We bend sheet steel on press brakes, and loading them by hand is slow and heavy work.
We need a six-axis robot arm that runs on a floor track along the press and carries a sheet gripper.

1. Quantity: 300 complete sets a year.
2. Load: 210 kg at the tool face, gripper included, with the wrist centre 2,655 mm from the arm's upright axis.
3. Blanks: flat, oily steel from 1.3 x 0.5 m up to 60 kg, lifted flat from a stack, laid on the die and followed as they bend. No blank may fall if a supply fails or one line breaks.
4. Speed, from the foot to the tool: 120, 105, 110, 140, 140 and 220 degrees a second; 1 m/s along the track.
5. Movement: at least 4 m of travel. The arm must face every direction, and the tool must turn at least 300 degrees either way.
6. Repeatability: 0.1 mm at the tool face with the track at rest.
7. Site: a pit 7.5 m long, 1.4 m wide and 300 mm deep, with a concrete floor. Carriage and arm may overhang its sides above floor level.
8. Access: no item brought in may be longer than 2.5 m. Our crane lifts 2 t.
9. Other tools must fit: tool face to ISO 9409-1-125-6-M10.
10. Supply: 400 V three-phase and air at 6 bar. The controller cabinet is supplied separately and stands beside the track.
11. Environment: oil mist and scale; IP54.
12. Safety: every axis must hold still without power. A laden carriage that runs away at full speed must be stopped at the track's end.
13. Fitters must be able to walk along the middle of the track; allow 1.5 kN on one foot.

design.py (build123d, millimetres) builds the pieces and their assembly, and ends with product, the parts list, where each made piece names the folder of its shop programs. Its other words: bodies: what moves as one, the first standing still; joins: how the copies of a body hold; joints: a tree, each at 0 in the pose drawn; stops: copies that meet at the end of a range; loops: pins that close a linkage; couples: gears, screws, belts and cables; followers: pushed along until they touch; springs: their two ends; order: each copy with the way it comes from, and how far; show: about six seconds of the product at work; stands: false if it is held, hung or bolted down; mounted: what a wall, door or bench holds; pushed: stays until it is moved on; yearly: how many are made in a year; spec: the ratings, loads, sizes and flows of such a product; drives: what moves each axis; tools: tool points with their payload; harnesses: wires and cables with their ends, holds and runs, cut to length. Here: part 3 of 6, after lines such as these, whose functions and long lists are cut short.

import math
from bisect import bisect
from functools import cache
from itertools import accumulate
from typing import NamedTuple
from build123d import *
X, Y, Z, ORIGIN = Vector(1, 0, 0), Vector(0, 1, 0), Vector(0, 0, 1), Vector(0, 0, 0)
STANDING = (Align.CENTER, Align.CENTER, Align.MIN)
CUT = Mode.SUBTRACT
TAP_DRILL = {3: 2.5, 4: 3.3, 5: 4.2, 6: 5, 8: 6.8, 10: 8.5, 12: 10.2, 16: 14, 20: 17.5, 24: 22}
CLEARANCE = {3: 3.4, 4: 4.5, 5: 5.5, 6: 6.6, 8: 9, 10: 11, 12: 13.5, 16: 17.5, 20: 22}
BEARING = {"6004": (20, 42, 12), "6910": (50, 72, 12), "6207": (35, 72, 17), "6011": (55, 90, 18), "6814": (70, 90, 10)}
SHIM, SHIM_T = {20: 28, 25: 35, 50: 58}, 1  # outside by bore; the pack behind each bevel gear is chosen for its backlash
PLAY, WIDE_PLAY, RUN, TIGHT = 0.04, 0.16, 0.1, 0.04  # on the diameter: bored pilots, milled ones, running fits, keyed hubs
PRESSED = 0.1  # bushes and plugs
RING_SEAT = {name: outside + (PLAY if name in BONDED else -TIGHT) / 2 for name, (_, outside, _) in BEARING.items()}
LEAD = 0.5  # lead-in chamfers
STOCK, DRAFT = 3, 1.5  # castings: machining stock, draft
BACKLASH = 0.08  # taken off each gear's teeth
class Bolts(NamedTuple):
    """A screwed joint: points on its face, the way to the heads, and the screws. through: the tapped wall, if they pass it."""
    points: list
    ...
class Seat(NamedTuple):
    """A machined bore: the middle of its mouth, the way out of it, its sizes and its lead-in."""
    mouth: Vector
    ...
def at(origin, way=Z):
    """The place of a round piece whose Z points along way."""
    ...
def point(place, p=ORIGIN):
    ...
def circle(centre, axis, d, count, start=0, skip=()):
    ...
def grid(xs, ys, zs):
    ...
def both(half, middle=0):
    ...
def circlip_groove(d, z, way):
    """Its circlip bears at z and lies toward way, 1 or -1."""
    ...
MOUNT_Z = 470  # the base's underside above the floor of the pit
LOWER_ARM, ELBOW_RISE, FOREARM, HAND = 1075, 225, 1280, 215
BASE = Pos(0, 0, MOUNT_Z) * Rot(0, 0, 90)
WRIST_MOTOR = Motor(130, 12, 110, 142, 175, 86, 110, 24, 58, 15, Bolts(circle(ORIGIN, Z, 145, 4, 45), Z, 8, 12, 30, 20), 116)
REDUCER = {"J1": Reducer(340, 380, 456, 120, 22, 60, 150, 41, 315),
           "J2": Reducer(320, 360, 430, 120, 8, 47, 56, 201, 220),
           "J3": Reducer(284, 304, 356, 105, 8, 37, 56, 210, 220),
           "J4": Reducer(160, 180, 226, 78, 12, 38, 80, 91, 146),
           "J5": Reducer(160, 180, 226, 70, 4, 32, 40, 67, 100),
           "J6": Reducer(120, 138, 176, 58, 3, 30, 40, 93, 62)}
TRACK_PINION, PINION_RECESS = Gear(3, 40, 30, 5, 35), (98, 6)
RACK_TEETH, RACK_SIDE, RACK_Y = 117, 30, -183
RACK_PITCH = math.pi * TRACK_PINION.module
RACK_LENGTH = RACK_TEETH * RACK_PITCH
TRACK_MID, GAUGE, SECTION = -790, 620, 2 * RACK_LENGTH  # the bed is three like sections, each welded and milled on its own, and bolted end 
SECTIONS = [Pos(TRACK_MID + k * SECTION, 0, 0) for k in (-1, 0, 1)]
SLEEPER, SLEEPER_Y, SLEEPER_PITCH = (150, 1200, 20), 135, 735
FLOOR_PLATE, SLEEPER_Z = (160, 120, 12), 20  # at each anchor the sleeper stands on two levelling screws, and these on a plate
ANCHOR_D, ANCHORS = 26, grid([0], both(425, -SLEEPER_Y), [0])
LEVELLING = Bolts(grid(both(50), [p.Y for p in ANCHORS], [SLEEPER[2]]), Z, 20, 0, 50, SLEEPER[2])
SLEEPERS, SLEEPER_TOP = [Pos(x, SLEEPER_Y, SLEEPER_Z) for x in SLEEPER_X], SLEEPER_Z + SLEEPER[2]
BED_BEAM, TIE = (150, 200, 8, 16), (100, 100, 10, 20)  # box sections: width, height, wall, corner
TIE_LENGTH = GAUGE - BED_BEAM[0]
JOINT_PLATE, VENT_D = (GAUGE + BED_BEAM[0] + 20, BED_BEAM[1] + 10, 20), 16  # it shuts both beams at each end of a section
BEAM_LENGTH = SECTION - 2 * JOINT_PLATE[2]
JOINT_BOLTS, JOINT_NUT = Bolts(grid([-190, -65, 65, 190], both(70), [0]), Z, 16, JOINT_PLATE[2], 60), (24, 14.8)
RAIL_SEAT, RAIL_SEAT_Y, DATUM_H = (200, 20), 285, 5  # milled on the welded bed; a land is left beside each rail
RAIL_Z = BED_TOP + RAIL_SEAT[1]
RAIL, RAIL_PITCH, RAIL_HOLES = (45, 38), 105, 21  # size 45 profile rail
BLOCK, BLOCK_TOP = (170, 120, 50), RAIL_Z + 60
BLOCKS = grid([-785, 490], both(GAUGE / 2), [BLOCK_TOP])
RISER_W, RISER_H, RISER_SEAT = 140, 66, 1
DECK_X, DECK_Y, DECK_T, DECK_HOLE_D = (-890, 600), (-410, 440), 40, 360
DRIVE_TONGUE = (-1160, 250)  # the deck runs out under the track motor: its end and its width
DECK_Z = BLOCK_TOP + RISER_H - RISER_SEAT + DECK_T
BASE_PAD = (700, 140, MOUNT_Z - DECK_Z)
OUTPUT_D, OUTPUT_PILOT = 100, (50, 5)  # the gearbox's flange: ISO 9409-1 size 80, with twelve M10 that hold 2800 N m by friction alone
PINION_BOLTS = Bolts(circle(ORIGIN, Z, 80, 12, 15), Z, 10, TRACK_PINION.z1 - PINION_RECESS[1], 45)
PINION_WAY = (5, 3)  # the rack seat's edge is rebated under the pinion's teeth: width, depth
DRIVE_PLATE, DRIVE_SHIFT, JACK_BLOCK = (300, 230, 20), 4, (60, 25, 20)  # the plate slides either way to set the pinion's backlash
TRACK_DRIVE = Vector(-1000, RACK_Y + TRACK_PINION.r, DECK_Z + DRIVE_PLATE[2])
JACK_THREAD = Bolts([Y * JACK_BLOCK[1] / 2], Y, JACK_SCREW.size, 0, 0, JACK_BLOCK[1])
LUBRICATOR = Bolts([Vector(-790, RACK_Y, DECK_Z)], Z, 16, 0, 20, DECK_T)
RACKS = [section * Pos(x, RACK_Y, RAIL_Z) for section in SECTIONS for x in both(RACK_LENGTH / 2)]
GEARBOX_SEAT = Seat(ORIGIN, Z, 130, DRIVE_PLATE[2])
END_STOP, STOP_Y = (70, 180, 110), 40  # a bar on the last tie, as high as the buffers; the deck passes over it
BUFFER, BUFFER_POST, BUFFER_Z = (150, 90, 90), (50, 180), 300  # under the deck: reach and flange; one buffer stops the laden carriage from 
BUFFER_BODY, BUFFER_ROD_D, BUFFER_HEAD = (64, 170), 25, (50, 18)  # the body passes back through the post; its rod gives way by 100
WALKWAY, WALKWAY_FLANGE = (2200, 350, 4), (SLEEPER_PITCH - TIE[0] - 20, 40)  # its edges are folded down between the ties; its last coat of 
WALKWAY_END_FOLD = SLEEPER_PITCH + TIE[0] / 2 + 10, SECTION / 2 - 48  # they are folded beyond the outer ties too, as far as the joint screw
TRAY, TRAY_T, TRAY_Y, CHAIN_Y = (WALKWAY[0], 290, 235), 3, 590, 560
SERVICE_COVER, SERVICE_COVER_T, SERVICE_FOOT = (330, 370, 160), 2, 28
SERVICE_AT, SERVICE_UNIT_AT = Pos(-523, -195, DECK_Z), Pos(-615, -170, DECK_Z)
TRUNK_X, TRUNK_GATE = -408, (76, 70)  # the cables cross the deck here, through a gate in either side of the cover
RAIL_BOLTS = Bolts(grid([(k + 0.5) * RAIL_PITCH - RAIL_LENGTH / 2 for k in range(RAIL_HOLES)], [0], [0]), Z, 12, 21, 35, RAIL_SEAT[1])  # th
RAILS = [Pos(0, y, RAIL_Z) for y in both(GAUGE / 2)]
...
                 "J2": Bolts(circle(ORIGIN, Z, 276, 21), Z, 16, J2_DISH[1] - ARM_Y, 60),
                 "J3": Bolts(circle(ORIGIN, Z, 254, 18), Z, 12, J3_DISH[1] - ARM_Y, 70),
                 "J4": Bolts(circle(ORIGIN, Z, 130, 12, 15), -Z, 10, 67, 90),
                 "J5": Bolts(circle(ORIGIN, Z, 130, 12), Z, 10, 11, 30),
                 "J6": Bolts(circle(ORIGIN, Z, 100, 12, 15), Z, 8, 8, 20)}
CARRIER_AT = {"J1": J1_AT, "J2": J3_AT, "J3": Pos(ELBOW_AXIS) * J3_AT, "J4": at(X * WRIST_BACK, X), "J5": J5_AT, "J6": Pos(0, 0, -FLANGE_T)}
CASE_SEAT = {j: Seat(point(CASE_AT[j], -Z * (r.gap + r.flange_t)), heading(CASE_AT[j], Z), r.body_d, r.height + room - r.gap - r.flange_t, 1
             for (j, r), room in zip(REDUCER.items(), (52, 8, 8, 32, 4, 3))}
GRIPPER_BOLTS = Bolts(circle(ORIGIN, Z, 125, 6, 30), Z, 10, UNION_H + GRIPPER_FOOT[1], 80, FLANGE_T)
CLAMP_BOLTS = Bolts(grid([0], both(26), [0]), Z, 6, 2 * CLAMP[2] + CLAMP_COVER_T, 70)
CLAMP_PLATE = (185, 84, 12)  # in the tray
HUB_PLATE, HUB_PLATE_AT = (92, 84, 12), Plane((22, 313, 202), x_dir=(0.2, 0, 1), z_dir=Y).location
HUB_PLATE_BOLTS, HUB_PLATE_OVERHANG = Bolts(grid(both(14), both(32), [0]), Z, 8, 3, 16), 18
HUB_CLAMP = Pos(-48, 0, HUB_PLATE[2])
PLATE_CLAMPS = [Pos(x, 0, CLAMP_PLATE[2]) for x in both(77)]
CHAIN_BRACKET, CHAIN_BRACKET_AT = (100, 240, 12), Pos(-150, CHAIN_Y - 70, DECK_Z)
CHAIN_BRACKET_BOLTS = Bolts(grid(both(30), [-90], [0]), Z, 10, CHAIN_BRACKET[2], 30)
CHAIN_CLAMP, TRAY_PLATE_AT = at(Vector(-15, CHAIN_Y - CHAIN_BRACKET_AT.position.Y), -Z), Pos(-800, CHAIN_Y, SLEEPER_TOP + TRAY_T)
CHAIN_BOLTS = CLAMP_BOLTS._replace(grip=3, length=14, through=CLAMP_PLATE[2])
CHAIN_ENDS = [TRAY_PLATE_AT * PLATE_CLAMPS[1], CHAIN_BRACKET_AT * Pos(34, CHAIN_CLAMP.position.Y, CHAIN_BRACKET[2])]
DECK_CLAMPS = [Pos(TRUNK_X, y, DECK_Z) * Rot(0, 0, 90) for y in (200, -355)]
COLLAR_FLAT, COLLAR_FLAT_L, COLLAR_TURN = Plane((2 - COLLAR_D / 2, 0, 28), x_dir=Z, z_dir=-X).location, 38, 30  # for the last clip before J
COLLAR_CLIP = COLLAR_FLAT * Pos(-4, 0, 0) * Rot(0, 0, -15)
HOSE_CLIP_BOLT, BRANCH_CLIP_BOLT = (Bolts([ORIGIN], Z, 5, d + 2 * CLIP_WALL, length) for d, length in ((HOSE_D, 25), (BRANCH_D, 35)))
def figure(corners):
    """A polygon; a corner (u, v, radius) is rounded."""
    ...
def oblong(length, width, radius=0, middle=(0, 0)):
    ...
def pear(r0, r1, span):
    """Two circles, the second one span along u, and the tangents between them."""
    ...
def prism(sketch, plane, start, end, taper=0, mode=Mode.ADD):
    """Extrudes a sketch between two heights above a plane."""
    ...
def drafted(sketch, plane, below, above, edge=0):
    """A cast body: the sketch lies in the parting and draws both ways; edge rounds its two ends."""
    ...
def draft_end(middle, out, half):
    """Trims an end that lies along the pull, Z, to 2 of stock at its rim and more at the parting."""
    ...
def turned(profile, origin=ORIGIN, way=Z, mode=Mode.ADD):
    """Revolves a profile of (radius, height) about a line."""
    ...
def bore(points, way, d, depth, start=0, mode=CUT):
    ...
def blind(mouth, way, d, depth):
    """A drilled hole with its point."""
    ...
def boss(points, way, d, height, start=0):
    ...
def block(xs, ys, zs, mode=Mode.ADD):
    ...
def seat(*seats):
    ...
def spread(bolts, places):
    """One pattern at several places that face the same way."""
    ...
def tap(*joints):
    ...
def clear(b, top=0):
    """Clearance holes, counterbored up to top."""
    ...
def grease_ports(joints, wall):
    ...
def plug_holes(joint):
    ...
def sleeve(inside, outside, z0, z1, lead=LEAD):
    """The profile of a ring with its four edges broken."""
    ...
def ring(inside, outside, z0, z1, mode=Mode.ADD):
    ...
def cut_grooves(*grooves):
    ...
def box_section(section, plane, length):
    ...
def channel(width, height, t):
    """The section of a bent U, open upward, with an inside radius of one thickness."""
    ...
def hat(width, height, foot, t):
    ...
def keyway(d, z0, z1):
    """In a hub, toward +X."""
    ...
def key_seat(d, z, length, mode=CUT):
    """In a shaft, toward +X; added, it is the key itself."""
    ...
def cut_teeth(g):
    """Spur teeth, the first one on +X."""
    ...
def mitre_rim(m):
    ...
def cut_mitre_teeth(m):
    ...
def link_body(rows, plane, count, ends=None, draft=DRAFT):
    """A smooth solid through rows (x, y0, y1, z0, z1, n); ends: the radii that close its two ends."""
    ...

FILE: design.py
def wrist_body_body():
    with BuildPart() as body:
        journal = REDUCER["J4"].carrier_d / 2 + STOCK
        turned([(0, WRIST_BACK - 6), (journal, WRIST_BACK - 6), (journal, -203, 6), (57, -186), (0, -186)], ORIGIN, X)
        add(link_body(NECK_ROWS, Plane.XY, 12))
        turned([(0, J5_FACE - 7), (J5_SEAT_R, J5_FACE - 7), (J5_SEAT_R, -58, 8), (BEVEL_BOX_R, -42, 8), (BEVEL_BOX_R, 48, 6), (JOURNAL_SEAL_D / 2 + STOCK, 52.5),
                (JOURNAL_SEAL_D / 2 + STOCK, JOURNAL_END + 4), (0, JOURNAL_END + 4)], ORIGIN, Y)
        for end in ((X * WRIST_BACK, -X, 90), (Y * J5_FACE, -Y, 120), (Y * JOURNAL_END, Y, 44)):
            draft_end(*end)
    return body.part


def wrist_body_core():
    with BuildPart() as core:
        turned([(0, WRIST_BACK - 50), (53, WRIST_BACK - 50), (53, -176), (SLEEVE_D / 2 - STOCK, -168), (SLEEVE_D / 2 - STOCK, -J5_PINION_BACK),
                (SLEEVE_D / 2 + 1, 4 - J5_PINION_BACK), (SLEEVE_D / 2 + 1, -20), (0, -20)], ORIGIN, X)
        r, floor = CASE_SEAT["J5"].d / 2 - STOCK, J5_FACE + CASE_SEAT["J5"].depth - STOCK
        turned([(0, J5_FACE - 50), (r, J5_FACE - 50), (r, floor), (BEVEL_ROOM_R, floor), (BEVEL_ROOM_R, MITRE_BACK - 2, 8),
                (LINER_D / 2 - STOCK, MITRE_BACK - 2), (LINER_D / 2 - STOCK, JOURNAL_END + 40), (0, JOURNAL_END + 40)], ORIGIN, Y)
    return core.part


WRIST_SEATS = {"pilot": Seat(X * WRIST_BACK, -X, SLEEVE_FLANGE[0], SLEEVE_FLANGE[1] / 2), "sleeve": Seat(X * -172, -X, SLEEVE_D, 91, 0),
               "collar": Seat(Y * JOURNAL_END, Y, LINER_D + 6, JOURNAL_END - CROSS_GEAR_Y, 0), "liner": Seat(Y * CROSS_GEAR_Y, Y, LINER_D, CROSS_GEAR_Y - MITRE_BACK + 3)}


def make_wrist_body():
    with BuildPart() as wrist:
        add(wrist_body_body())
        add(wrist_body_core(), mode=CUT)
        r = (REDUCER["J4"].carrier_d - RUN) / 2
        turned([(0, -10), (0, 0), (r - 1, 0), (r, 1), (r, COLLAR_JOURNAL), (r + 10, COLLAR_JOURNAL), (r + 10, -10)], X * WRIST_BACK, X, CUT)
        bore([Y * J5_FACE], -Y, 250, 10)
        r, shoulder = (BEARING["6814"][0] + TIGHT / 2) / 2, JOURNAL_SLEEVE[0]
        turned([(0, 100), (0, JOURNAL_END), (r - LEAD, JOURNAL_END), (r, JOURNAL_END - LEAD), (r, shoulder), (50, shoulder), (50, 100)], ORIGIN, Y, CUT)
        seat(CASE_SEAT["J5"], *WRIST_SEATS.values())
        tap(CASE_BOLTS["J5"], CARRIER_BOLTS["J4"].moved(CARRIER_AT["J4"]))
        plug_holes("J5")
    return wrist.part


def case_outline(front=J6_FACE):
    heel, nose = CASE_FLANKS
    return figure([(-CASE_R[0], -heel, CASE_HEEL), (front, -nose, CASE_CORNER), (front, nose, CASE_CORNER), (-CASE_R[0], heel, CASE_HEEL)])


def case_room():
    return pear(*[r - CASE_WALL - 1 for r in CASE_R], CROSS_X)


def tilt_housing_body():
    with BuildPart() as body:
        prism(case_outline(J6_FACE + 10), Plane.XZ, -CASE_Y[1] - 10, 10 - CASE_Y[0])
        sides = [(CASE_Y[0] + 2, -90), (CASE_Y[0] - 0.5, 0), (CASE_Y[0] + 2, 90), (CASE_Y[1] + 2, 90), (CASE_Y[1] + 4.5, 0), (CASE_Y[1] + 2, -90)]
        prism(figure(sides), Plane.YZ, -100, 200, mode=Mode.INTERSECT)
        r = REDUCER["J6"].flange_d / 2
        turned([(0, CROSS_X), (30, CROSS_X), (r, 131, 6), (r, J6_FACE + 5), (0, J6_FACE + 5)], ORIGIN, X)
        draft_end(X * J6_FACE, X, r + 2)
        turned([(0, -39), (36, -37, 8), (36, CASE_Y[0] + 8), (0, CASE_Y[0] + 8)], X * CROSS_X, Y)
        add(drafted(oblong(J6_FACE - 118, 80, 5, ((J6_FACE + 116) / 2, CHEEK_Y + 36)), Plane.XY, -72, 72, 3))
    return body.part


def tilt_housing_core():
    with BuildPart() as core:
        prism(pear(*[r - CASE_WALL for r in CASE_R], CROSS_X), Plane.XZ, -CASE_Y[1] - 60, -CASE_FLOOR - 2)
        boss([X * J6_FACE], X, CASE_SEAT["J6"].d - 2 * STOCK, 80, STOCK - CASE_SEAT["J6"].depth)
        boss([X * CROSS_X], Y, CARTRIDGE_D - 2 * STOCK, 120, -27)
        boss([X * CROSS_X], X, 44, 50)
    return core.part


TILT_SEATS = {"support": Seat(Y * CASE_FLOOR, Y, RING_SEAT["6814"], 26), "cartridge": Seat(Vector(CROSS_X, CASE_FLOOR, 0), Y, CARTRIDGE_D, CASE_FLOOR + 30),
              "bevel": Seat(X * (J6_FACE - CASE_SEAT["J6"].depth), X, 58, 26, 0)}

def make_tilt_housing():
    with BuildPart() as housing:
        add(tilt_housing_body())
        add(tilt_housing_core(), mode=CUT)
        block((J6_FACE, 200), both(150), both(100), CUT)
        block((-100, 200), (CASE_Y[1], 150), both(100), CUT)
        block((100, 200), (-150, CHEEK_Y), both(100), CUT)
        prism(case_room(), Plane.XZ, -CASE_FLOOR - 2, -CASE_FLOOR, mode=CUT)
        seat(CASE_SEAT["J6"], *TILT_SEATS.values(), *DOWEL_SEATS)
        tap(CASE_BOLTS["J6"], CHEEK_BOLTS, CASE_LID_BOLTS, CARTRIDGE_BOLTS.moved(at(X * CROSS_X, Y)))
        plug_holes("J6")
    return housing.part


def barrel_body():
    with BuildPart() as body:
        back, front = BARREL_Z
        turned([(0, back - 5), (62, back - 2), (67, back + 3), (BARREL_R, back + 7, 22), (BARREL_R, front + 2), (0, front + 6)])
        for s in TRUNNION_SEATS:
            turned([(0, 100), (BOSS[0] / 2 + 12, 100), (BOSS[0] / 2, BOSS[1] + 2), (0, BOSS[1] + 4)], ORIGIN, s.way)
    return body.part


def barrel_core():
    with BuildPart() as core:
        back, front = BARREL_Z
        r, neck = BARREL_R - BARREL_WALL, BARREL_CAP_SEAT.d / 2 - STOCK
        turned([(0, back - 60), (neck, back - 60), (neck, back + BARREL_CAP_SEAT.depth), (r, back + BARREL_CAP_SEAT.depth, 12), (r, front + 80), (0, front + 80)])
    return core.part


def make_balancer_barrel():
    with BuildPart() as barrel:
        add(barrel_body())
        add(barrel_core(), mode=CUT)
        bore([Z * BARREL_Z[1]], Z, 2 * BARREL_R + 10, 10)
        for s in (BARREL_CAP_SEAT, *TRUNNION_SEATS):
            bore([s.mouth], s.way, 140, 10)
            seat(s)
        tap(BARREL_BOLTS.moved(Pos(Z * BARREL_Z[1])), BARREL_CAP_BOLTS.moved(at(BARREL_CAP_SEAT.mouth, -Z)))
    return barrel.part


def hood(outline, depth, edge, inset=0):
    """A cast cover's outside or, inset by its wall, its room; the mouth is at z = 0."""
    with BuildPart() as body:
        with BuildSketch():
            add(outline)
            if inset:
                offset(amount=-inset)
        extrude(amount=depth - inset, taper=1.2)
        fillet(body.faces().sort_by(Axis.Z)[-1].edges(), edge - inset)
    return body.part


def motor_cover_body():
    with BuildPart() as body:
        add(hood(oblong(COVER_SIDE, COVER_SIDE, 34), COVER_H, 16))
        for p in COVER_BOLTS.points:
            prism(oblong(44, 24, 10, (p.X - math.copysign(10, p.X), p.Y)), Plane.XY, 0, COVER_BOLTS.grip, 3)
    return body.part


def motor_cover_core():
    with BuildPart() as core:
        add(hood(oblong(COVER_SIDE, COVER_SIDE, 34), COVER_H, 16, COVER_WALL))
        width, height = COVER_WINDOW
        prism(figure([(-width / 2, 0), (width / 2, 0), (width / 2 - 7, height, 14), (7 - width / 2, height, 14)]), Plane.YZ, -COVER_SIDE / 2 - 25, -60)
    return core.part


@cache
def make_motor_cover():
    with BuildPart() as cover:
        add(motor_cover_body())
        add(motor_cover_core(), mode=CUT)
        clear(COVER_BOLTS)
    return cover.part


ELBOW_COVER_AT = Plane((GEAR_FACE, 0, 0), x_dir=-Y, z_dir=-X).location


def elbow_hood(inset=0):
    return hood(figure([(-y, z, r) for y, z, r in ELBOW_COVER]), ELBOW_COVER_DEPTH, 8, inset)


def elbow_rebate():
    return offset(figure([(-y, z, r) for y, z, r in ELBOW_COVER]), -COVER_LIP)


def make_elbow_cover():
    rebate = elbow_rebate()
    with BuildPart() as cover:
        add(elbow_hood())
        add(elbow_hood(COVER_WALL), mode=CUT)
        prism(rebate, Plane.XY, 0, MOTOR_PLATE_T, mode=CUT)
        for b in ELBOW_COVER_BOLTS:
            clear(b.moved(ELBOW_COVER_AT.inverse()))
    return cover.part


# ================================================================ track and carriage
SLEEPER_TAPS = [LEVELLING, BED_EARTH_BOLT.moved(SLEEPERS[0].inverse())]


def make_sleeper():
    with BuildPart() as sleeper:
        prism(oblong(*SLEEPER[:2], 10), Plane.XY, 0, SLEEPER[2])
        bore(ANCHORS, Z, ANCHOR_D, SLEEPER[2])  # for the site's M20 floor anchors
        tap(*SLEEPER_TAPS)
    return sleeper.part


def make_floor_plate():
    with BuildPart() as plate:
        prism(oblong(*FLOOR_PLATE[:2], 10), Plane.XY, 0, FLOOR_PLATE[2])
        bore([ORIGIN], Z, ANCHOR_D, FLOOR_PLATE[2])
    return plate.part


def make_bed_beam():
    with BuildPart() as beam:
        box_section(BED_BEAM, Plane.YZ, BEAM_LENGTH)
    return beam.part


def make_joint_plate():
    with BuildPart() as plate:
        prism(oblong(*JOINT_PLATE[:2], 8), Plane.XY, 0, JOINT_PLATE[2])
        clear(JOINT_BOLTS)
        bore(grid(both(GAUGE / 2), [0], [0]), Z, VENT_D, JOINT_PLATE[2])
    return plate.part


def make_cross_tie():
    with BuildPart() as tie:
        box_section(TIE, Plane.XZ, TIE_LENGTH)
        tap(*TIE_TAPS)
    return tie.part


RAIL_SEATS, SEAT_ENDS = [Pos(0, y, RAIL_Z) for y in both(RAIL_SEAT_Y)], both(SECTION / 2 - LEAD)
LANDS = [((RAIL[0] - GAUGE) / 2 + RAIL_SEAT_Y, RACK_Y + TRACK_PINION.module - RACK_SIDE + RAIL_SEAT_Y), (-RAIL_SEAT[0] / 2, 0)]  # the first is the shoulder of master rail and rack


def plug_welds(side):
    return grid([240 * n for n in range(-4, 5)], [both(18)[1 - side]], [DATUM_H])


def rail_seat_holes(side):
    """Side 0 carries the rack as well."""
    joints = [RAIL_BOLTS.moved(RAILS[side]), *([] if side else [spread(RACK_BOLTS, RACKS[:2]).moved(SECTIONS[0].inverse())])]
    return [joint.moved(RAIL_SEATS[side].inverse()) for joint in joints]


def make_rail_seat(side=1):
    """The second rail has no shoulder: it is set from the first, by running the carriage along."""
    with BuildPart() as bar:
        block(SEAT_ENDS, both(RAIL_SEAT[0] / 2), (-RAIL_SEAT[1], 0))
        block(SEAT_ENDS, LANDS[side], (0, DATUM_H))
        if not side:
            block(SEAT_ENDS, both(PINION_WAY[0], RAIL_SEAT[0] / 2), (-PINION_WAY[1], 0), CUT)
        bore(plug_welds(side), -Z, CLEARANCE[10], RAIL_SEAT[1] + DATUM_H)
        tap(*rail_seat_holes(side))
    return bar.part


def make_rack_seat():
    return make_rail_seat(0)


WALKWAY_STOP_HOLES = spread(END_STOP_BOLTS, [Pos(x, STOP_Y, WALKWAY[2]) for x in both(SLEEPER_PITCH)])  # any section can be the last


def make_walkway():
    (length, width, t), (span, height) = WALKWAY, WALKWAY_FLANGE
    with BuildPart() as plate:
        prism(oblong(length, width - 4 * t, 4), Plane.XY, 0, t)
        for ends in (*[both(span / 2, x) for x in both(SLEEPER_PITCH / 2)], WALKWAY_END_FOLD, [-x for x in WALKWAY_END_FOLD]):
            prism(channel(width, height, t), Plane(Z * t, x_dir=-Y, z_dir=X), *ends)
        clear(WALKWAY_BOLTS)
        clear(WALKWAY_STOP_HOLES)
    return plate.part


def make_cable_tray():
    with BuildPart() as tray:
        prism(channel(*TRAY[1:], TRAY_T), Plane.YZ, *both(TRAY[0] / 2))
    return tray.part


def make_end_stop():
    with BuildPart() as stop:
        Box(*END_STOP, align=STANDING)
        clear(END_STOP_BOLTS, END_STOP[2] + WALKWAY[2])
    return stop.part


POST_ENDS = -BUFFER[2] / 2, DECK_Z - DECK_T - BUFFER_Z


def make_buffer_post():
    with BuildPart() as post:
        block((-BUFFER_POST[0], 0), both(BUFFER_POST[1] / 2), POST_ENDS)
        bore([ORIGIN], -X, BUFFER_BODY[0] + 2, BUFFER_POST[0])
        tap(BUFFER_BOLTS)
    return post.part


def make_rack():
    m, slope = TRACK_PINION.module, math.tan(math.radians(20))
    half = RACK_PITCH / 4 + BACKLASH / 2
    with BuildPart() as rack:
        block(both(RACK_LENGTH / 2 - 0.1), (m - RACK_SIDE, m), (0, RACK_SIDE))
        clear(RACK_BOLTS)
        gap = figure([(side * (half + h * slope), h) for side, h in ((1, -1.25 * m), (1, m + 0.2), (-1, m + 0.2), (-1, -1.25 * m))])
        space = prism(gap, Plane.XY, -1, RACK_SIDE + 1, mode=Mode.PRIVATE)
        with GridLocations(RACK_PITCH, 0, RACK_TEETH + 1, 1):
            add(space, mode=CUT)
    return rack.part


def make_riser():
    with BuildPart() as riser:
        Box(BLOCK[0], RISER_W, RISER_H, align=STANDING)
        clear(BLOCK_BOLTS)
    return riser.part


DECK_BLOCK_BOLTS = spread(BLOCK_BOLTS, [Pos(p) for p in BLOCKS])
DECK_TAPS = [DRIVE_BOLTS.moved(Pos(TRACK_DRIVE)), LUBRICATOR, CHAIN_BRACKET_BOLTS.moved(CHAIN_BRACKET_AT), SERVICE_BOLTS.moved(SERVICE_UNIT_AT),
             SERVICE_COVER_BOLTS.moved(SERVICE_AT), spread(CLAMP_BOLTS, DECK_CLAMPS), STRAP_BOLT.moved(DECK_STRAP)]


def carriage_outline():
    with BuildSketch() as sketch:
        (left, right), (near, far), (tip, width) = DECK_X, DECK_Y, DRIVE_TONGUE
        y0, y1 = both(width / 2, TRACK_DRIVE.Y)
        add(figure([(left, near, 20), (right, near, 20), (right, far, 20), (left, far, 20), (left, y1, 40), (tip, y1, 20), (tip, y0, 20), (left, y0, 40)]))
        Circle(DECK_HOLE_D / 2, mode=CUT)  # under the base
        with Locations((TRACK_DRIVE.X, TRACK_DRIVE.Y)):
            Circle(GEARBOX_SEAT.d / 2 + DRIVE_SHIFT + 1, mode=CUT)
    return sketch.sketch


def make_carriage_deck():
    with BuildPart() as deck:
        prism(carriage_outline(), Plane.XY, DECK_Z - DECK_T, DECK_Z)
        for p in BLOCKS:
            prism(oblong(BLOCK[0] + 20, RISER_W + 10, 10, (p.X, p.Y)), Plane.XY, BLOCK_TOP, BLOCK_TOP + RISER_H, mode=CUT)
        clear(DECK_BLOCK_BOLTS, DECK_Z - BLOCK_TOP)
        tap(*DECK_TAPS)
    return deck.part


def drive_plate_outline():
    with BuildSketch() as sketch:
        add(oblong(*DRIVE_PLATE[:2], 12))
        with Locations(*[(p.X, p.Y) for p in DRIVE_BOLTS.points]):
            SlotCenterToCenter(2 * DRIVE_SHIFT, CLEARANCE[DRIVE_BOLTS.size], rotation=90, mode=CUT)
    return sketch.sketch


def make_drive_plate():
    with BuildPart() as plate:
        prism(drive_plate_outline(), Plane.XY, -DRIVE_PLATE[2], 0)
        seat(GEARBOX_SEAT)
        tap(GEARBOX_BOLTS)
    return plate.part


def make_jack_block():
    with BuildPart() as jack:
        Box(*JACK_BLOCK)
        tap(JACK_THREAD)
    return jack.part


BASE_PADS = [Pos(0, 0, MOUNT_Z) * Rot(0, 0, turn) * Pos(0, 262, 0) for turn in (0, 180)]
BASE_PAD_BOLTS = BASE_BOLTS._replace(points=[p - Y * BASE_PADS[0].position.Y for p in BASE_BOLTS.points if p.Y > 0])
PAD_DOWEL = Seat(point(BASE_PADS[0].inverse() * BASE, BASE_DOWELS[0].mouth), Z, DOWEL[0], DOWEL[1] / 2, 0)


def make_base_pad():
    with BuildPart() as pad:
        prism(oblong(*BASE_PAD[:2]), Plane.XY, -BASE_PAD[2], 0)
        tap(BASE_PAD_BOLTS)
        seat(PAD_DOWEL)
    return pad.part


SERVICE_SKIRT = 2  # the end walls stop so far above the deck
SERVICE_GATE_X = TRUNK_X - SERVICE_AT.position.X - TRUNK_GATE[0] / 2


def make_service_cover():
    (length, width, height), t = SERVICE_COVER, SERVICE_COVER_T
    with BuildPart() as cover:
        prism(hat(width, height, SERVICE_FOOT, t), Plane.YZ, *both(length / 2 - 2 * t))
        for side in (-1, 1):
            end, low = length / 2, SERVICE_SKIRT
            wall = [(end - 2 * t, height), (end + 1, height, 2 * t), (end + 1, low), (end + 1 - t, low), (end + 1 - t, height - t, t), (end - 2 * t, height - t)]
            prism(figure([(side * c[0], *c[1:]) for c in wall]), Plane.XZ, *both(width / 2 - 2 * t - 1))
        block((SERVICE_GATE_X, length / 2 - 2 * t), both(width), (0, TRUNK_GATE[1]), CUT)
        clear(SERVICE_COVER_BOLTS)
    return cover.part


CHAIN_BRACKET_TAPS = [CHAIN_BOLTS.moved(place) for place in (CHAIN_CLAMP, CHAIN_BRACKET_AT.inverse() * CHAIN_ENDS[1])]


def make_chain_bracket():
    with BuildPart() as bracket:
        prism(oblong(*CHAIN_BRACKET[:2], 10), Plane.XY, 0, CHAIN_BRACKET[2])
        clear(CHAIN_BRACKET_BOLTS)
        tap(*CHAIN_BRACKET_TAPS)
    return bracket.part


# ================================================================ connector box
def make_box_lid():
    with BuildPart() as lid:
        prism(oblong(*BOX_LID, 10, (BOX_HATCH[0], 0)), Plane.XY, BOX_TOP, BOX_TOP + BOX_LID_T)
        clear(BOX_LID_BOLTS)
    return lid.part


UNIT_BOLTS = BATTERY_BOLTS._replace(points=[point(place, p) for b, place in (*zip(SOCKET_BOLTS, SOCKETS), (BATTERY_BOLTS, BATTERY_AT)) for p in b.points])
PANEL_TAPS = [UNIT_BOLTS, EARTH_BOLT]
STANDOFFS = [point(BOARD_AT, p) + Z * STANDOFF[1] for p in BOARD_HOLES]


def panel_blank():
    with BuildPart() as panel:
        prism(oblong(*PANEL, 6), Plane.XY, 0, PANEL_T)
        for place, *size in (*zip(SOCKETS, [SOCKET_W] * 2, SOCKET_CUTS), (BATTERY_AT, BATTERY_CASE, BATTERY_CASE)):
            prism(oblong(*size, 2), Plane(place), -PANEL_T, 0, mode=CUT)
        bore([AIR_INLET], -Z, AIR_INLET_D + 0.5, PANEL_T)
        clear(PANEL_BOLTS)
    return panel.part


def make_connector_panel():
    with BuildPart() as panel:
        add(panel_blank())
        bore(STANDOFFS, -Z, STANDOFF[0], PANEL_T)
        tap(*PANEL_TAPS)
    return panel.part


def make_battery_board():
    with BuildPart() as board:
        prism(oblong(*BOARD[:2]), Plane.XY, 0, BOARD[2])
        bore(BOARD_HOLES, Z, 3.2, BOARD[2])
    return board.part


# ================================================================ turned pieces: their profiles of (radius, height)
def hub_and_rim(g, hub_d, length, bore_d=None):
    """A gear's blank: the rim that takes the teeth, on a hub from z = 0 to length."""
    b, h, c = (bore_d or g.bore) / 2, hub_d / 2, LEAD
    below = [(h - c, 0), (h, c), (h, g.z0)] if g.z0 else []
    above = [(h, g.z1), (h, length - c), (h - c, length)] if length > g.z1 else []
    return [(b, c), (b + c, 0), *below, (g.tip, g.z0), (g.tip, g.z1), *above, (b + c, length), (b, length - c)]


def recessed(profile, d, depth, top=False):
    """The same blank with a recess round the bore, in its lower or its upper face."""
    if top:
        return recessed(profile[::-1], d, -depth)[::-1]
    z, c = profile[1][1], math.copysign(LEAD, depth)
    return [(profile[0][0], z + depth), (d / 2, z + depth), (d / 2, z + c), (d / 2 + LEAD, z), *profile[2:]]


def mitre_blank(m, bore_d, hub_d, back):
    rim, b, h, back = mitre_rim(m), bore_d / 2, hub_d / 2, back - SHIM_T
    return [(b, rim[0][1] + LEAD), (b + LEAD, rim[0][1]), *rim, (h, rim[-1][1]), (h, back), (b + LEAD, back), (b, back - LEAD)]


def spring_steps(z, way):
    """From the outer spring's seat inward."""
    return [(outside / 2 - wire - 1, z + way * SPRING_STEP * n) for k, (wire, outside, *_) in enumerate(SPRINGS.values()) for n in (k, k + 1)]


def seal_track(bore_d, outside, length):
    """A hard sleeve, with a cone at z = 0 that leads the seal on."""
    b, r = bore_d / 2, outside / 2
    return [(b, LEAD), (b + LEAD, 0), (r - 0.7, 0), (r, 2), (r, length - LEAD), (r - LEAD, length), (b + LEAD, length), (b, length - LEAD)]


def shaft_gear_blank(g, x, joint, hub_d, next_joint):
    """It reaches from x to its own shaft's bearing, and holds that of the next shaft inside."""
    blank = hub_and_rim(g, hub_d, SHAFT_BEARING[joint][1] - x, g.bore - TIGHT)
    name, start = SHAFT_BEARING[next_joint]
    return recessed(blank, RING_SEAT[name], start + BEARING[name][2] - x)


def pin_profile(length):
    r, head = (PIN_D - 0.06) / 2, PIN_HEAD[0] / 2
    return [(0, -length), (r - 1, -length), (r, 2 - length), (r, 0), (head - LEAD, 0), (head, LEAD), (head, PIN_HEAD[1] - 2), (head - 2, PIN_HEAD[1]), (0, PIN_HEAD[1])]


PINION_LENGTH, SMALL_HUB, INNER_RING_D = WRIST_MOTOR.shaft - WRIST_MOTOR.collar + 2, 29, 26
SHAFTS = {"J4": (55, 39, 280, FOREARM + 56), "J5": (35, 25, 147, FOREARM + 111), "J6": (20, 0, 112, FOREARM - J6_GEAR_X + J6_TAIL)}  # outside, bore, ends behind the wrist centre
SHAFT_KEYS, SHAFT_LEAD = {"J4": (25, 15), "J5": (32, 18), "J6": (25, 15)}, 1  # length, middle from the end; the ends' chamfers
SHAFT_GROOVES = {j: [circlip_groove(BEARING[name][0], FOREARM - x - BEARING[name][2], -1)] for j, (name, x) in SHAFT_BEARING.items()}
SHAFT_GROOVES["J6"].append(circlip_groove(J6_GEAR.bore, FOREARM - J6_GEAR_X, 1))
GEAR_GROOVES = {j: circlip_groove(BEARING[name][1], start - x, -1) for j, x, (name, start) in (("J4", J4_GEAR_X, SHAFT_BEARING["J5"]), ("J5", J5_GEAR_X, SHAFT_BEARING["J6"]))}
PINION_GROOVE = circlip_groove(BEARING["6910"][0], SLEEVE_BEARINGS[1] + BEARING["6910"][2], 1)
PULLER_HOLES = Bolts(circle(ORIGIN, Z, 120, 2, 90), -Z, 8, 0, 0, J4_GEAR.z1)
BEVEL_SHAFT_END, SPACER_LENGTH = CROSS_GEAR_Y + CROSS_HUB - 1, CROSS_GEAR_Y - MITRE_BACK - 2 * BEARING["6004"][2]
SHANK_R, SOCKET_R, COLLAR_R = BEARING["6910"][0] / 2, (SHAFTS["J5"][0] + PLAY) / 2, (REDUCER["J4"].carrier_d + COLLAR_GAP) / 2
ROD_R, SLEEVE_R, CARTRIDGE_R, LINER_R = (PIN_D - RUN) / 2, (SLEEVE_D - PLAY) / 2, (CARTRIDGE_D - PLAY) / 2, (LINER_D - PLAY) / 2
SLEEVE_END, SLEEVE_RIM = SLEEVE_FLANGE[1] / 2 - WRIST_BACK, (SLEEVE_FLANGE[0] - PLAY) / 2
SMALL_SEAT_R, SLEEVE_SEAT_R = RING_SEAT["6004"] / 2, RING_SEAT["6910"] / 2
GUIDE_R, STOP_PIN_R, STUD_R = (ROD_GUIDE[0] + 0.8 * PRESSED) / 2, (STOP_PIN[0] + 0.8 * PRESSED) / 2, EYE_THREAD.size / 2
PROFILE = {
    "cable tube": [(TUBE_BORE / 2, 2), (TUBE_BORE / 2 + 2, 0), (68, 0), (68, TUBE_BOLTS.grip), (TUBE_D / 2, TUBE_BOLTS.grip), (TUBE_D / 2, TUBE_H - 2), (TUBE_D / 2 - 1, TUBE_H),
                   (TUBE_BORE / 2 + 2, TUBE_H), (TUBE_BORE / 2, TUBE_H - 2)],
    "tube liner": [*sleeve(TUBE_LINER[0], TUBE_BORE - 3, -TUBE_LINER[2], 0, 2)[:4], ((TUBE_BORE - 3) / 2, 0), *[((TUBE_BORE - 2 * RUN) / 2, z) for z in (4, TUBE_H - 32)],
                   *[((TUBE_BORE + PRESSED) / 2, z) for z in (TUBE_H - 30, TUBE_H)], (TUBE_D / 2 - 1, TUBE_H), *sleeve(TUBE_LINER[0], TUBE_D - 2, TUBE_H, TUBE_H + TUBE_LINER[1], 3)[4:]],
    "barrel lid": [(ROD_GUIDE[0] / 2, -3 * SPRING_STEP), *spring_steps(0, -1)[::-1], (BARREL_R - 1, 0), (BARREL_R, 1), (BARREL_R, 13), (BARREL_R - 1, 14), (118, 14), (110, BARREL_LID_T),
                   *[(GUIDE_COLLAR[0] / 2 + LEAD, BARREL_LID_T - z) for z in (0, GUIDE_COLLAR[1])], (ROD_GUIDE[0] / 2, BARREL_LID_T - GUIDE_COLLAR[1])],

    "rod guide": [(GUIDE_BUSH[0] / 2, LEAD - ROD_GUIDE[1]), (GUIDE_BUSH[0] / 2 + LEAD, -ROD_GUIDE[1]), (GUIDE_R - 1, -ROD_GUIDE[1]), (GUIDE_R - 1, -40), (GUIDE_R, -36), (GUIDE_R, -GUIDE_COLLAR[1]),
                  (GUIDE_COLLAR[0] / 2, -GUIDE_COLLAR[1]), (GUIDE_COLLAR[0] / 2, 0), (WIPER[0] / 2 + LEAD, 0), (WIPER[0] / 2, -LEAD), (WIPER[0] / 2, -WIPER[1]), (GUIDE_BUSH[0] / 2, -WIPER[1]),
                  *[(r, -WIPER[1] - GUIDE_BUSH[1]) for r in (GUIDE_BUSH[0] / 2, PIN_D / 2 + LEAD)], *[(r, GUIDE_BUSH[1] - ROD_GUIDE[1]) for r in (PIN_D / 2 + LEAD, GUIDE_BUSH[0] / 2)]],
    "stop pin": [(0, -STOP_PIN[1]), (STOP_PIN_R - 1, -STOP_PIN[1]), (STOP_PIN_R, 3 - STOP_PIN[1]), (STOP_PIN_R, STOP_BUFFER[1]), (25, STOP_BUFFER[1]), (25, STOP_PULLER.points[0].Z - 1),
                 (24, STOP_PULLER.points[0].Z), (0, STOP_PULLER.points[0].Z)],
    "elbow stop": [(0, -STOP_PIN[1]), (STOP_PIN_R - 1, -STOP_PIN[1]), (STOP_PIN_R, 3 - STOP_PIN[1]), (STOP_PIN_R, 0), (ELBOW_STOP_NECK / 2, 0), (ELBOW_STOP_NECK / 2, ELBOW_STOP_RING[2]),
                   *sleeve(0, ELBOW_STOP_RING[0], *ELBOW_STOP_RING[2:])[2:6], (0, ELBOW_STOP_RING[3])],
    "barrel cap": [(0, 22), (30, 22), (30, -5), (37, -5), (BARREL_CAP_SEAT.d / 2 - RUN, -4), (BARREL_CAP_SEAT.d / 2 - RUN, 0), (62, 0), (62, 17), (61, 18), (44, 18), (36, 30), (0, 30)],
    "spring plate": [(CLEARANCE[20] / 2, -PISTON_T), (115, -PISTON_T), (119, 4 - PISTON_T), (119, -SPRING_STEP), *spring_steps(-SPRING_STEP, 1),
                     (PIN_D / 2 + LEAD, 2 * SPRING_STEP), (PIN_D / 2, 2 * SPRING_STEP - LEAD), (PIN_D / 2, 0), (CLEARANCE[20] / 2, 0)],
    "balancer rod": [(0, 0), (ROD_R - 1, 0), (ROD_R, 2), (ROD_R, ROD_LENGTH - LEAD), (ROD_R - LEAD, ROD_LENGTH), (STUD_R, ROD_LENGTH),
                     *[(r, ROD_LENGTH + EYE_THREAD.length - z) for r, z in ((STUD_R, 1.5), (STUD_R - 1.5, 0), (0, 0))]],
    "pivot bush": sleeve(PIN_D + 0.8 * PRESSED, BUSH[0] + PRESSED, -BUSH[1], 0),  # its bore closes to size as it is pressed in
    "trunnion pin": pin_profile(TRUNNION_PIN_LENGTH),
    "rod pin": pin_profile(ROD_PIN_SEAT.depth - 1),
    "end washer": sleeve(CLEARANCE[END_WASHER[2]], END_WASHER[0], 0, END_WASHER[1], 0.3),
    "pinion washer": sleeve(CLEARANCE[BIG_WASHER[2]], BIG_WASHER[0], 0, BIG_WASHER[1], 0.3),
    "track pinion": [*sleeve(TRACK_PINION.bore, OUTPUT_PILOT[0] - PLAY, -OUTPUT_PILOT[1], 0)[:4], ((OUTPUT_PILOT[0] - PLAY) / 2, 0),
                     *recessed(hub_and_rim(TRACK_PINION, OUTPUT_D, TRACK_PINION.z1), *PINION_RECESS, top=True)[2:]],
    "j1 pinion": hub_and_rim(J1_PINION, 52, J1_PINION.z1),
    "j1 centre gear": recessed(hub_and_rim(J1_GEAR, 0, J1_GEAR.z1), REDUCER["J1"].input_d, 3),
    "j4 gear": shaft_gear_blank(J4_GEAR, J4_GEAR_X, "J4", 69, "J5"),
    "j5 gear": shaft_gear_blank(J5_GEAR, J5_GEAR_X, "J5", 50, "J6"),
    "j6 gear": hub_and_rim(J6_GEAR, *J6_HUB, J6_GEAR.bore - TIGHT / 2),
    "gear spacer": sleeve(BEARING["6004"][0] + RUN, INNER_RING_D, 0, J6_SPACER, 0.3),
    "j4 pinion": recessed(hub_and_rim(J4_PINION, 44, J4_PINION.z1), 32, J4_PINION.z1 - PINION_LENGTH, top=True),
    "j5 pinion": hub_and_rim(J5_PINION, 38, PINION_LENGTH),
    "j6 pinion": hub_and_rim(J6_PINION, 38, PINION_LENGTH),
    "inner cross gear": hub_and_rim(CROSS_GEARS[0], SMALL_HUB, CROSS_HUB),
    "outer cross gear": hub_and_rim(CROSS_GEARS[1], SMALL_HUB, CROSS_HUB),
    "j5 bevel pinion": [*recessed(mitre_blank(J5_MITRE, 2 * SOCKET_R, SHIM[50], J5_PINION_BACK), RING_SEAT["6004"], CROSS_GEAR_Y - mitre_rim(J5_MITRE)[0][1])[:-2],
                        (SHANK_R, J5_PINION_BACK - SHIM_T), (SHANK_R, J5_PINION_END - LEAD), (SHANK_R - LEAD, J5_PINION_END), (SOCKET_R + 3, J5_PINION_END), (SOCKET_R, J5_PINION_END - 3)],
    "j6 coupling": [*sleeve(SHAFTS["J6"][0] - TIGHT / 2, COUPLING[0], 0, COUPLING[1])[:6], (12, COUPLING[1]),
                    *[((SHAFTS["J6"][0] + fit) / 2, z) for fit, z in ((PLAY, COUPLING[1] - 2), (PLAY, CROSS_HUB), (-TIGHT / 2, CROSS_HUB))]],
    "j5 bevel gear": mitre_blank(J5_MITRE, 25, 44, J5_GEAR_BACK),
    "j6 bevel gear": mitre_blank(J6_MITRE, 20, SMALL_HUB, MITRE_BACK),
    "bevel shaft": [(0, mitre_rim(J6_MITRE)[0][1]), *mitre_blank(J6_MITRE, 20, SMALL_HUB, MITRE_BACK)[2:-2], (10, MITRE_BACK - SHIM_T), (10, BEVEL_SHAFT_END - LEAD), (10 - LEAD, BEVEL_SHAFT_END), (0, BEVEL_SHAFT_END)],
    "inner steady bush": sleeve(SHAFTS["J6"][0] + PLAY, SHAFTS["J5"][1] - 2 * RUN, 0, 20),  # oil-filled; it rides on the J6 shaft and keeps it from whirling
    **{f"{j.lower()} shaft": sleeve(bore_d, d, front, back, SHAFT_LEAD) if bore_d else [(0, front), *sleeve(0, d, front, back)[2:6], (0, back)]
       for j, (d, bore_d, front, back) in SHAFTS.items()},
    "bevel sleeve": [(SLEEVE_SEAT_R, J5_PINION_BACK + LEAD), (SLEEVE_SEAT_R + LEAD, J5_PINION_BACK), (SLEEVE_R - 1, J5_PINION_BACK), (SLEEVE_R, J5_PINION_BACK + 2), (SLEEVE_R, SLEEVE_END - SLEEVE_FLANGE[1]),
                     (SLEEVE_RIM, SLEEVE_END - SLEEVE_FLANGE[1]), (SLEEVE_RIM, SLEEVE_END - 1), (SLEEVE_RIM - 1, SLEEVE_END), (SLEEVE_SEAT_R + 1.5, SLEEVE_END), (SLEEVE_SEAT_R + LEAD, SLEEVE_END - 1),
                     (SLEEVE_SEAT_R + LEAD, PINION_GROOVE.z0 + 2), (SLEEVE_SEAT_R, PINION_GROOVE.z0), (SLEEVE_SEAT_R, SLEEVE_BEARINGS[1]), (33, SLEEVE_BEARINGS[1]),
                     (33, J5_PINION_BACK + BEARING["6910"][2]), (SLEEVE_SEAT_R, J5_PINION_BACK + BEARING["6910"][2])],
    "bevel cartridge": [(SMALL_SEAT_R, MITRE_BACK + LEAD), (SMALL_SEAT_R + LEAD, MITRE_BACK), (CARTRIDGE_R - 1, MITRE_BACK), (CARTRIDGE_R, MITRE_BACK + 1), (CARTRIDGE_R, CASE_FLOOR), (41, CASE_FLOOR),
                        (41, JOURNAL_END - LEAD), (41 - LEAD, JOURNAL_END), (18, JOURNAL_END), (18, CROSS_GEAR_Y), (SMALL_SEAT_R, CROSS_GEAR_Y)],
    "journal liner": [(SMALL_SEAT_R, MITRE_BACK + LEAD), (SMALL_SEAT_R + LEAD, MITRE_BACK), (LINER_R - 1, MITRE_BACK), (LINER_R, MITRE_BACK + 2), (LINER_R, CROSS_GEAR_Y), (30.5, CROSS_GEAR_Y),
                      (30.5, JOURNAL_END), (18, JOURNAL_END), (18, CROSS_GEAR_Y), (SMALL_SEAT_R, CROSS_GEAR_Y)],
    "bearing spacer": sleeve(36, BEARING["6004"][1] - 2 * RUN, 0, SPACER_LENGTH, 0.3),
    "inner spacer": sleeve(BEARING["6004"][0] + RUN, INNER_RING_D, 0, SPACER_LENGTH, 0.3),  # takes the draw screw's pull past the balls
    "seal plate": recessed(sleeve(NOSE_SEAL.d - 8, CASE_SEAT["J4"].d - WIDE_PLAY, NOSE_WALL[0] - NOSE_WALL[1], 0), NOSE_SEAL.d, NOSE_SEAL.depth, top=True),
    "journal sleeve": seal_track(BEARING["6814"][0] + RUN, JOURNAL_SEAL_D, JOURNAL_SLEEVE[1] - JOURNAL_SLEEVE[0]),
    "wrist collar": [(COLLAR_R, 1), (COLLAR_R + 1, 0), (COLLAR_RIM[2] / 2, 0), *sleeve(COLLAR_RIM[2], COLLAR_RIM[0], -COLLAR_RIM[1], 0)[:4], (COLLAR_RIM[0] / 2, 3), (COLLAR_D / 2, 8),
                    (COLLAR_D / 2, COLLAR_L - 2), (COLLAR_D / 2 - 2, COLLAR_L), (COLLAR_R + 1, COLLAR_L), (COLLAR_R, COLLAR_L - 2)],
    "tool flange": [(0, -FLANGE_T - FLANGE_SPIGOT[1]), (24, -FLANGE_T - FLANGE_SPIGOT[1]), ((FLANGE_SPIGOT[0] - PLAY) / 2, -FLANGE_T - 2), ((FLANGE_SPIGOT[0] - PLAY) / 2, -FLANGE_T),
                    (FLANGE_D / 2 - 1, -FLANGE_T), (FLANGE_D / 2, 1 - FLANGE_T), (FLANGE_D / 2, -1), (FLANGE_D / 2 - 1, 0), (FLANGE_RECESS.d / 2 + LEAD, 0), (FLANGE_RECESS.d / 2, -LEAD),
                    (FLANGE_RECESS.d / 2, -FLANGE_RECESS.depth), (0, -FLANGE_RECESS.depth)]}
PROFILE["j4 gear"][6:7] = [(43, J4_GEAR.z1), (43, 53), (34.5, 53)]  # a collar round the bearing
PROFILE["j5 gear"][6:7] = [(28, J5_GEAR.z1), (28, 28), (25, 28)]


def turned_piece(name, holes=None, top=0):
    with BuildPart() as piece:
        turned(PROFILE[name])
        if holes:
            clear(holes, top)
    return piece.part


def end_screw(z, way=Z, washer=END_WASHER):
    """The draw screw in a shaft's end."""
    return Bolts([Z * z], way, washer[2], washer[1] + 1, 20 if washer is END_WASHER else 25)


def make_cable_tube():
    return turned_piece("cable tube", TUBE_BOLTS)


def make_tube_liner():
    return turned_piece("tube liner")


def make_barrel_lid():
    return turned_piece("barrel lid", BARREL_BOLTS)


def make_barrel_cap():
    return turned_piece("barrel cap", BARREL_CAP_BOLTS)


def make_spring_plate():
    return turned_piece("spring plate")


def make_rod_guide():
    return turned_piece("rod guide")


def make_balancer_rod():
    with BuildPart() as rod:
        turned(PROFILE["balancer rod"])
        cut_grooves(STUD_RELIEF)
        tap(PISTON_BOLT)
    return rod.part


EYE_SEAT = Seat(Z * EYE[1] / 2, Z, BUSH[0], EYE[1])


def eye_outline():
    with BuildSketch() as sketch:
        Circle(EYE[0] / 2)
        add(oblong(EYE[3], EYE[2], 2, (0, -EYE[2] / 2)))
        fillet([v for v in sketch.vertices() if abs(abs(v.X) - EYE[3] / 2) < RUN and v.Y > -EYE[0] / 2], 12)
    return sketch.sketch


def make_rod_eye():
    with BuildPart() as eye:
        prism(eye_outline(), Plane.XY, *both(EYE[1] / 2))
        seat(EYE_SEAT, EYE_SEAT._replace(mouth=-EYE_SEAT.mouth, way=-Z))
        tap(EYE_THREAD, EYE_LOCK)
    return eye.part


def make_stop_pin(name="stop pin", puller=STOP_PULLER):
    with BuildPart() as pin:
        turned(PROFILE[name])
        grease_ports([puller], puller.points[0].Z + STOP_PIN[1])
    return pin.part


ELBOW_STOP_PULLER = STOP_PULLER._replace(points=[Z * ELBOW_STOP_RING[3]])


def make_elbow_stop():
    return make_stop_pin("elbow stop", ELBOW_STOP_PULLER)


def make_swing_stop():
    with BuildPart() as lever:
        prism(pear(*SWING_LEVER), Plane.XY, *both(SWING_T / 2))
        bore([ORIGIN], Z, SWING_PIN[0] + 2 * RUN, SWING_T, -SWING_T / 2)
    return lever.part


def make_pivot_bush():
    return turned_piece("pivot bush")


def greased_pin(name):
    with BuildPart() as pin:
        add(turned_piece(name, PIN_BOLTS, PIN_HEAD[1]))
        grease_ports([PIN_NIPPLE], PIN_HEAD[1])
        blind(ORIGIN, -Z, TAP_DRILL[PIN_NIPPLE.size], PIN_OVERRUN - PIN_OUTLETS[name].Z)
        bore([PIN_OUTLETS[name]], -Y, PIN_GREASE_D, PIN_D)
    return pin.part


def make_trunnion_pin():
    return greased_pin("trunnion pin")


def make_rod_pin():
    return greased_pin("rod pin")


def make_outer_spring(which="outer"):
    wire, outside, *_ = SPRINGS[which]
    with BuildPart() as spring:
        ring(outside - 2 * wire, outside, 0, SPRING_FITTED[which])
    return spring.part


def make_middle_spring():
    return make_outer_spring("middle")


def make_inner_spring():
    return make_outer_spring("inner")


def make_end_washer():
    return turned_piece("end washer")


def make_pinion_washer():
    return turned_piece("pinion washer")


def spur_gear(name, g):
    """Its flanks are ground after hardening, to ISO 1328 class 6."""
    with BuildPart() as gear:
        turned(PROFILE[name])
        keyway(g.bore, -1, 100)
        cut_teeth(g)
    return gear.part


def make_track_pinion():
    with BuildPart() as pinion:
        add(turned_piece("track pinion", PINION_BOLTS))
        cut_teeth(TRACK_PINION)
    return pinion.part


def make_j1_pinion():
    return spur_gear("j1 pinion", J1_PINION)


def make_j1_centre_gear():
    with BuildPart() as gear:
        turned(PROFILE["j1 centre gear"])
        clear(J1_GEAR_BOLTS, J1_GEAR.z1 - 3)
        cut_teeth(J1_GEAR)
    return gear.part


def make_j4_gear():
    with BuildPart() as gear:
        add(spur_gear("j4 gear", J4_GEAR))
        cut_grooves(GEAR_GROOVES["J4"])
        tap(PULLER_HOLES)
    return gear.part


def make_j5_gear():
    with BuildPart() as gear:
        add(spur_gear("j5 gear", J5_GEAR))
        cut_grooves(GEAR_GROOVES["J5"])
    return gear.part


def make_j6_gear():
    return spur_gear("j6 gear", J6_GEAR)


def make_gear_spacer():
    return turned_piece("gear spacer")


def make_j4_pinion():
    return spur_gear("j4 pinion", J4_PINION)


def make_j5_pinion():
    return spur_gear("j5 pinion", J5_PINION)


def make_j6_pinion():
    return spur_gear("j6 pinion", J6_PINION)


def make_inner_cross_gear():
    return spur_gear("inner cross gear", CROSS_GEARS[0])


def make_outer_cross_gear():
    return spur_gear("outer cross gear", CROSS_GEARS[1])


def bevel_gear(name, m, bore_d, *grooves):
    """It is lapped with its mate after hardening."""
    with BuildPart() as gear:
        turned(PROFILE[name])
        keyway(bore_d, 0, J5_PINION_END)
        cut_grooves(*grooves)
        cut_mitre_teeth(m)
    return gear.part


def make_j5_bevel_pinion():
    return bevel_gear("j5 bevel pinion", J5_MITRE, 35, PINION_GROOVE)


def make_j5_bevel_gear():
    return bevel_gear("j5 bevel gear", J5_MITRE, 25)


def make_j6_bevel_gear():
    return bevel_gear("j6 bevel gear", J6_MITRE, 20)


def make_bevel_shaft():
    with BuildPart() as shaft:
        turned(PROFILE["bevel shaft"])
        cut_mitre_teeth(J6_MITRE)
        key_seat(20, BEVEL_SHAFT_END - SHAFT_KEYS["J6"][1], SHAFT_KEYS["J6"][0])
        tap(end_screw(BEVEL_SHAFT_END))
    return shaft.part


def key_places(joint):
    (*_, front, back), inset = SHAFTS[joint], SHAFT_KEYS[joint][1]
    return front + inset, back - inset - (J6_TAIL / 2 if joint == "J6" else 0)


def drive_shaft(joint):
    """One of the three shafts that run inside each other down the forearm; the wrist slides on to their front ends"""
    with BuildPart() as shaft:
        turned(PROFILE[f"{joint.lower()} shaft"])
        cut_grooves(*SHAFT_GROOVES[joint])
        for z in key_places(joint):
            key_seat(SHAFTS[joint][0], z, SHAFT_KEYS[joint][0])
    return shaft.part


def make_j4_shaft():
    return drive_shaft("J4")


def make_j5_shaft():
    return drive_shaft("J5")


def make_j6_shaft():
    return drive_shaft("J6")


def make_j6_coupling():
    with BuildPart() as coupling:
        turned(PROFILE["j6 coupling"])
        keyway(SHAFTS["J6"][0], 0, COUPLING[1])
    return coupling.part


def make_inner_steady_bush():
    return turned_piece("inner steady bush")


def make_bevel_sleeve():
    return turned_piece("bevel sleeve")


def make_bevel_cartridge():
    return turned_piece("bevel cartridge", CARTRIDGE_BOLTS)


def make_journal_liner():
    return turned_piece("journal liner")


def make_bearing_spacer():
    return turned_piece("bearing spacer")


def make_inner_spacer():
    return turned_piece("inner spacer")


def make_seal_plate():
    return turned_piece("seal plate")


def make_journal_sleeve():
    return turned_piece("journal sleeve")


COLLAR_AT = J4_AT * Pos(0, 0, -REDUCER["J4"].gap) * Rot(0, 0, -COLLAR_TURN)
COLLAR_BOLTS = CASE_BOLTS["J4"].moved(COLLAR_AT.inverse())


def make_wrist_collar():
    with BuildPart() as collar:
        turned(PROFILE["wrist collar"])
        clear(COLLAR_BOLTS, 90)
        prism(oblong(COLLAR_FLAT_L, COLLAR_D), Plane(COLLAR_FLAT), 0, 10, mode=CUT)
        tap(HOSE_CLIP_BOLT.moved(COLLAR_CLIP))
    return collar.part


def make_tool_flange():
    with BuildPart() as flange:
        turned(PROFILE["tool flange"])
        clear(CARRIER_BOLTS["J6"].moved(CARRIER_AT["J6"]), FLANGE_T)
        tap(GRIPPER_BOLTS)
        seat(FLANGE_DOWEL)
    return flange.part


# ================================================================ plates and sheet on the arm
def make_fork_pocket():
    with BuildPart() as pocket:
        box_section(FORK_POCKET, Plane.XZ, FORK_LENGTH)
        clear(FORK_BOLTS)
        bore(FORK_BOLTS.points, X, 25, FORK_POCKET[2], FORK_POCKET[0] - FORK_POCKET[2])  # for the screws and the driver
    return pocket.part


PLATE_CLAMP_BOLTS = spread(CLAMP_BOLTS._replace(through=CLAMP_PLATE[2]), PLATE_CLAMPS)
HUB_CLAMP_BOLTS = CLAMP_BOLTS._replace(through=HUB_PLATE[2]).moved(HUB_CLAMP)


def hub_plate_outline():
    return oblong(*HUB_PLATE[:2], 6, (-HUB_PLATE_OVERHANG, 0))


def make_hub_plate():
    with BuildPart() as plate:
        prism(hub_plate_outline(), Plane.XY, 0, HUB_PLATE[2])
        clear(HUB_PLATE_BOLTS, HUB_PLATE[2])
        tap(HUB_CLAMP_BOLTS)
    return plate.part
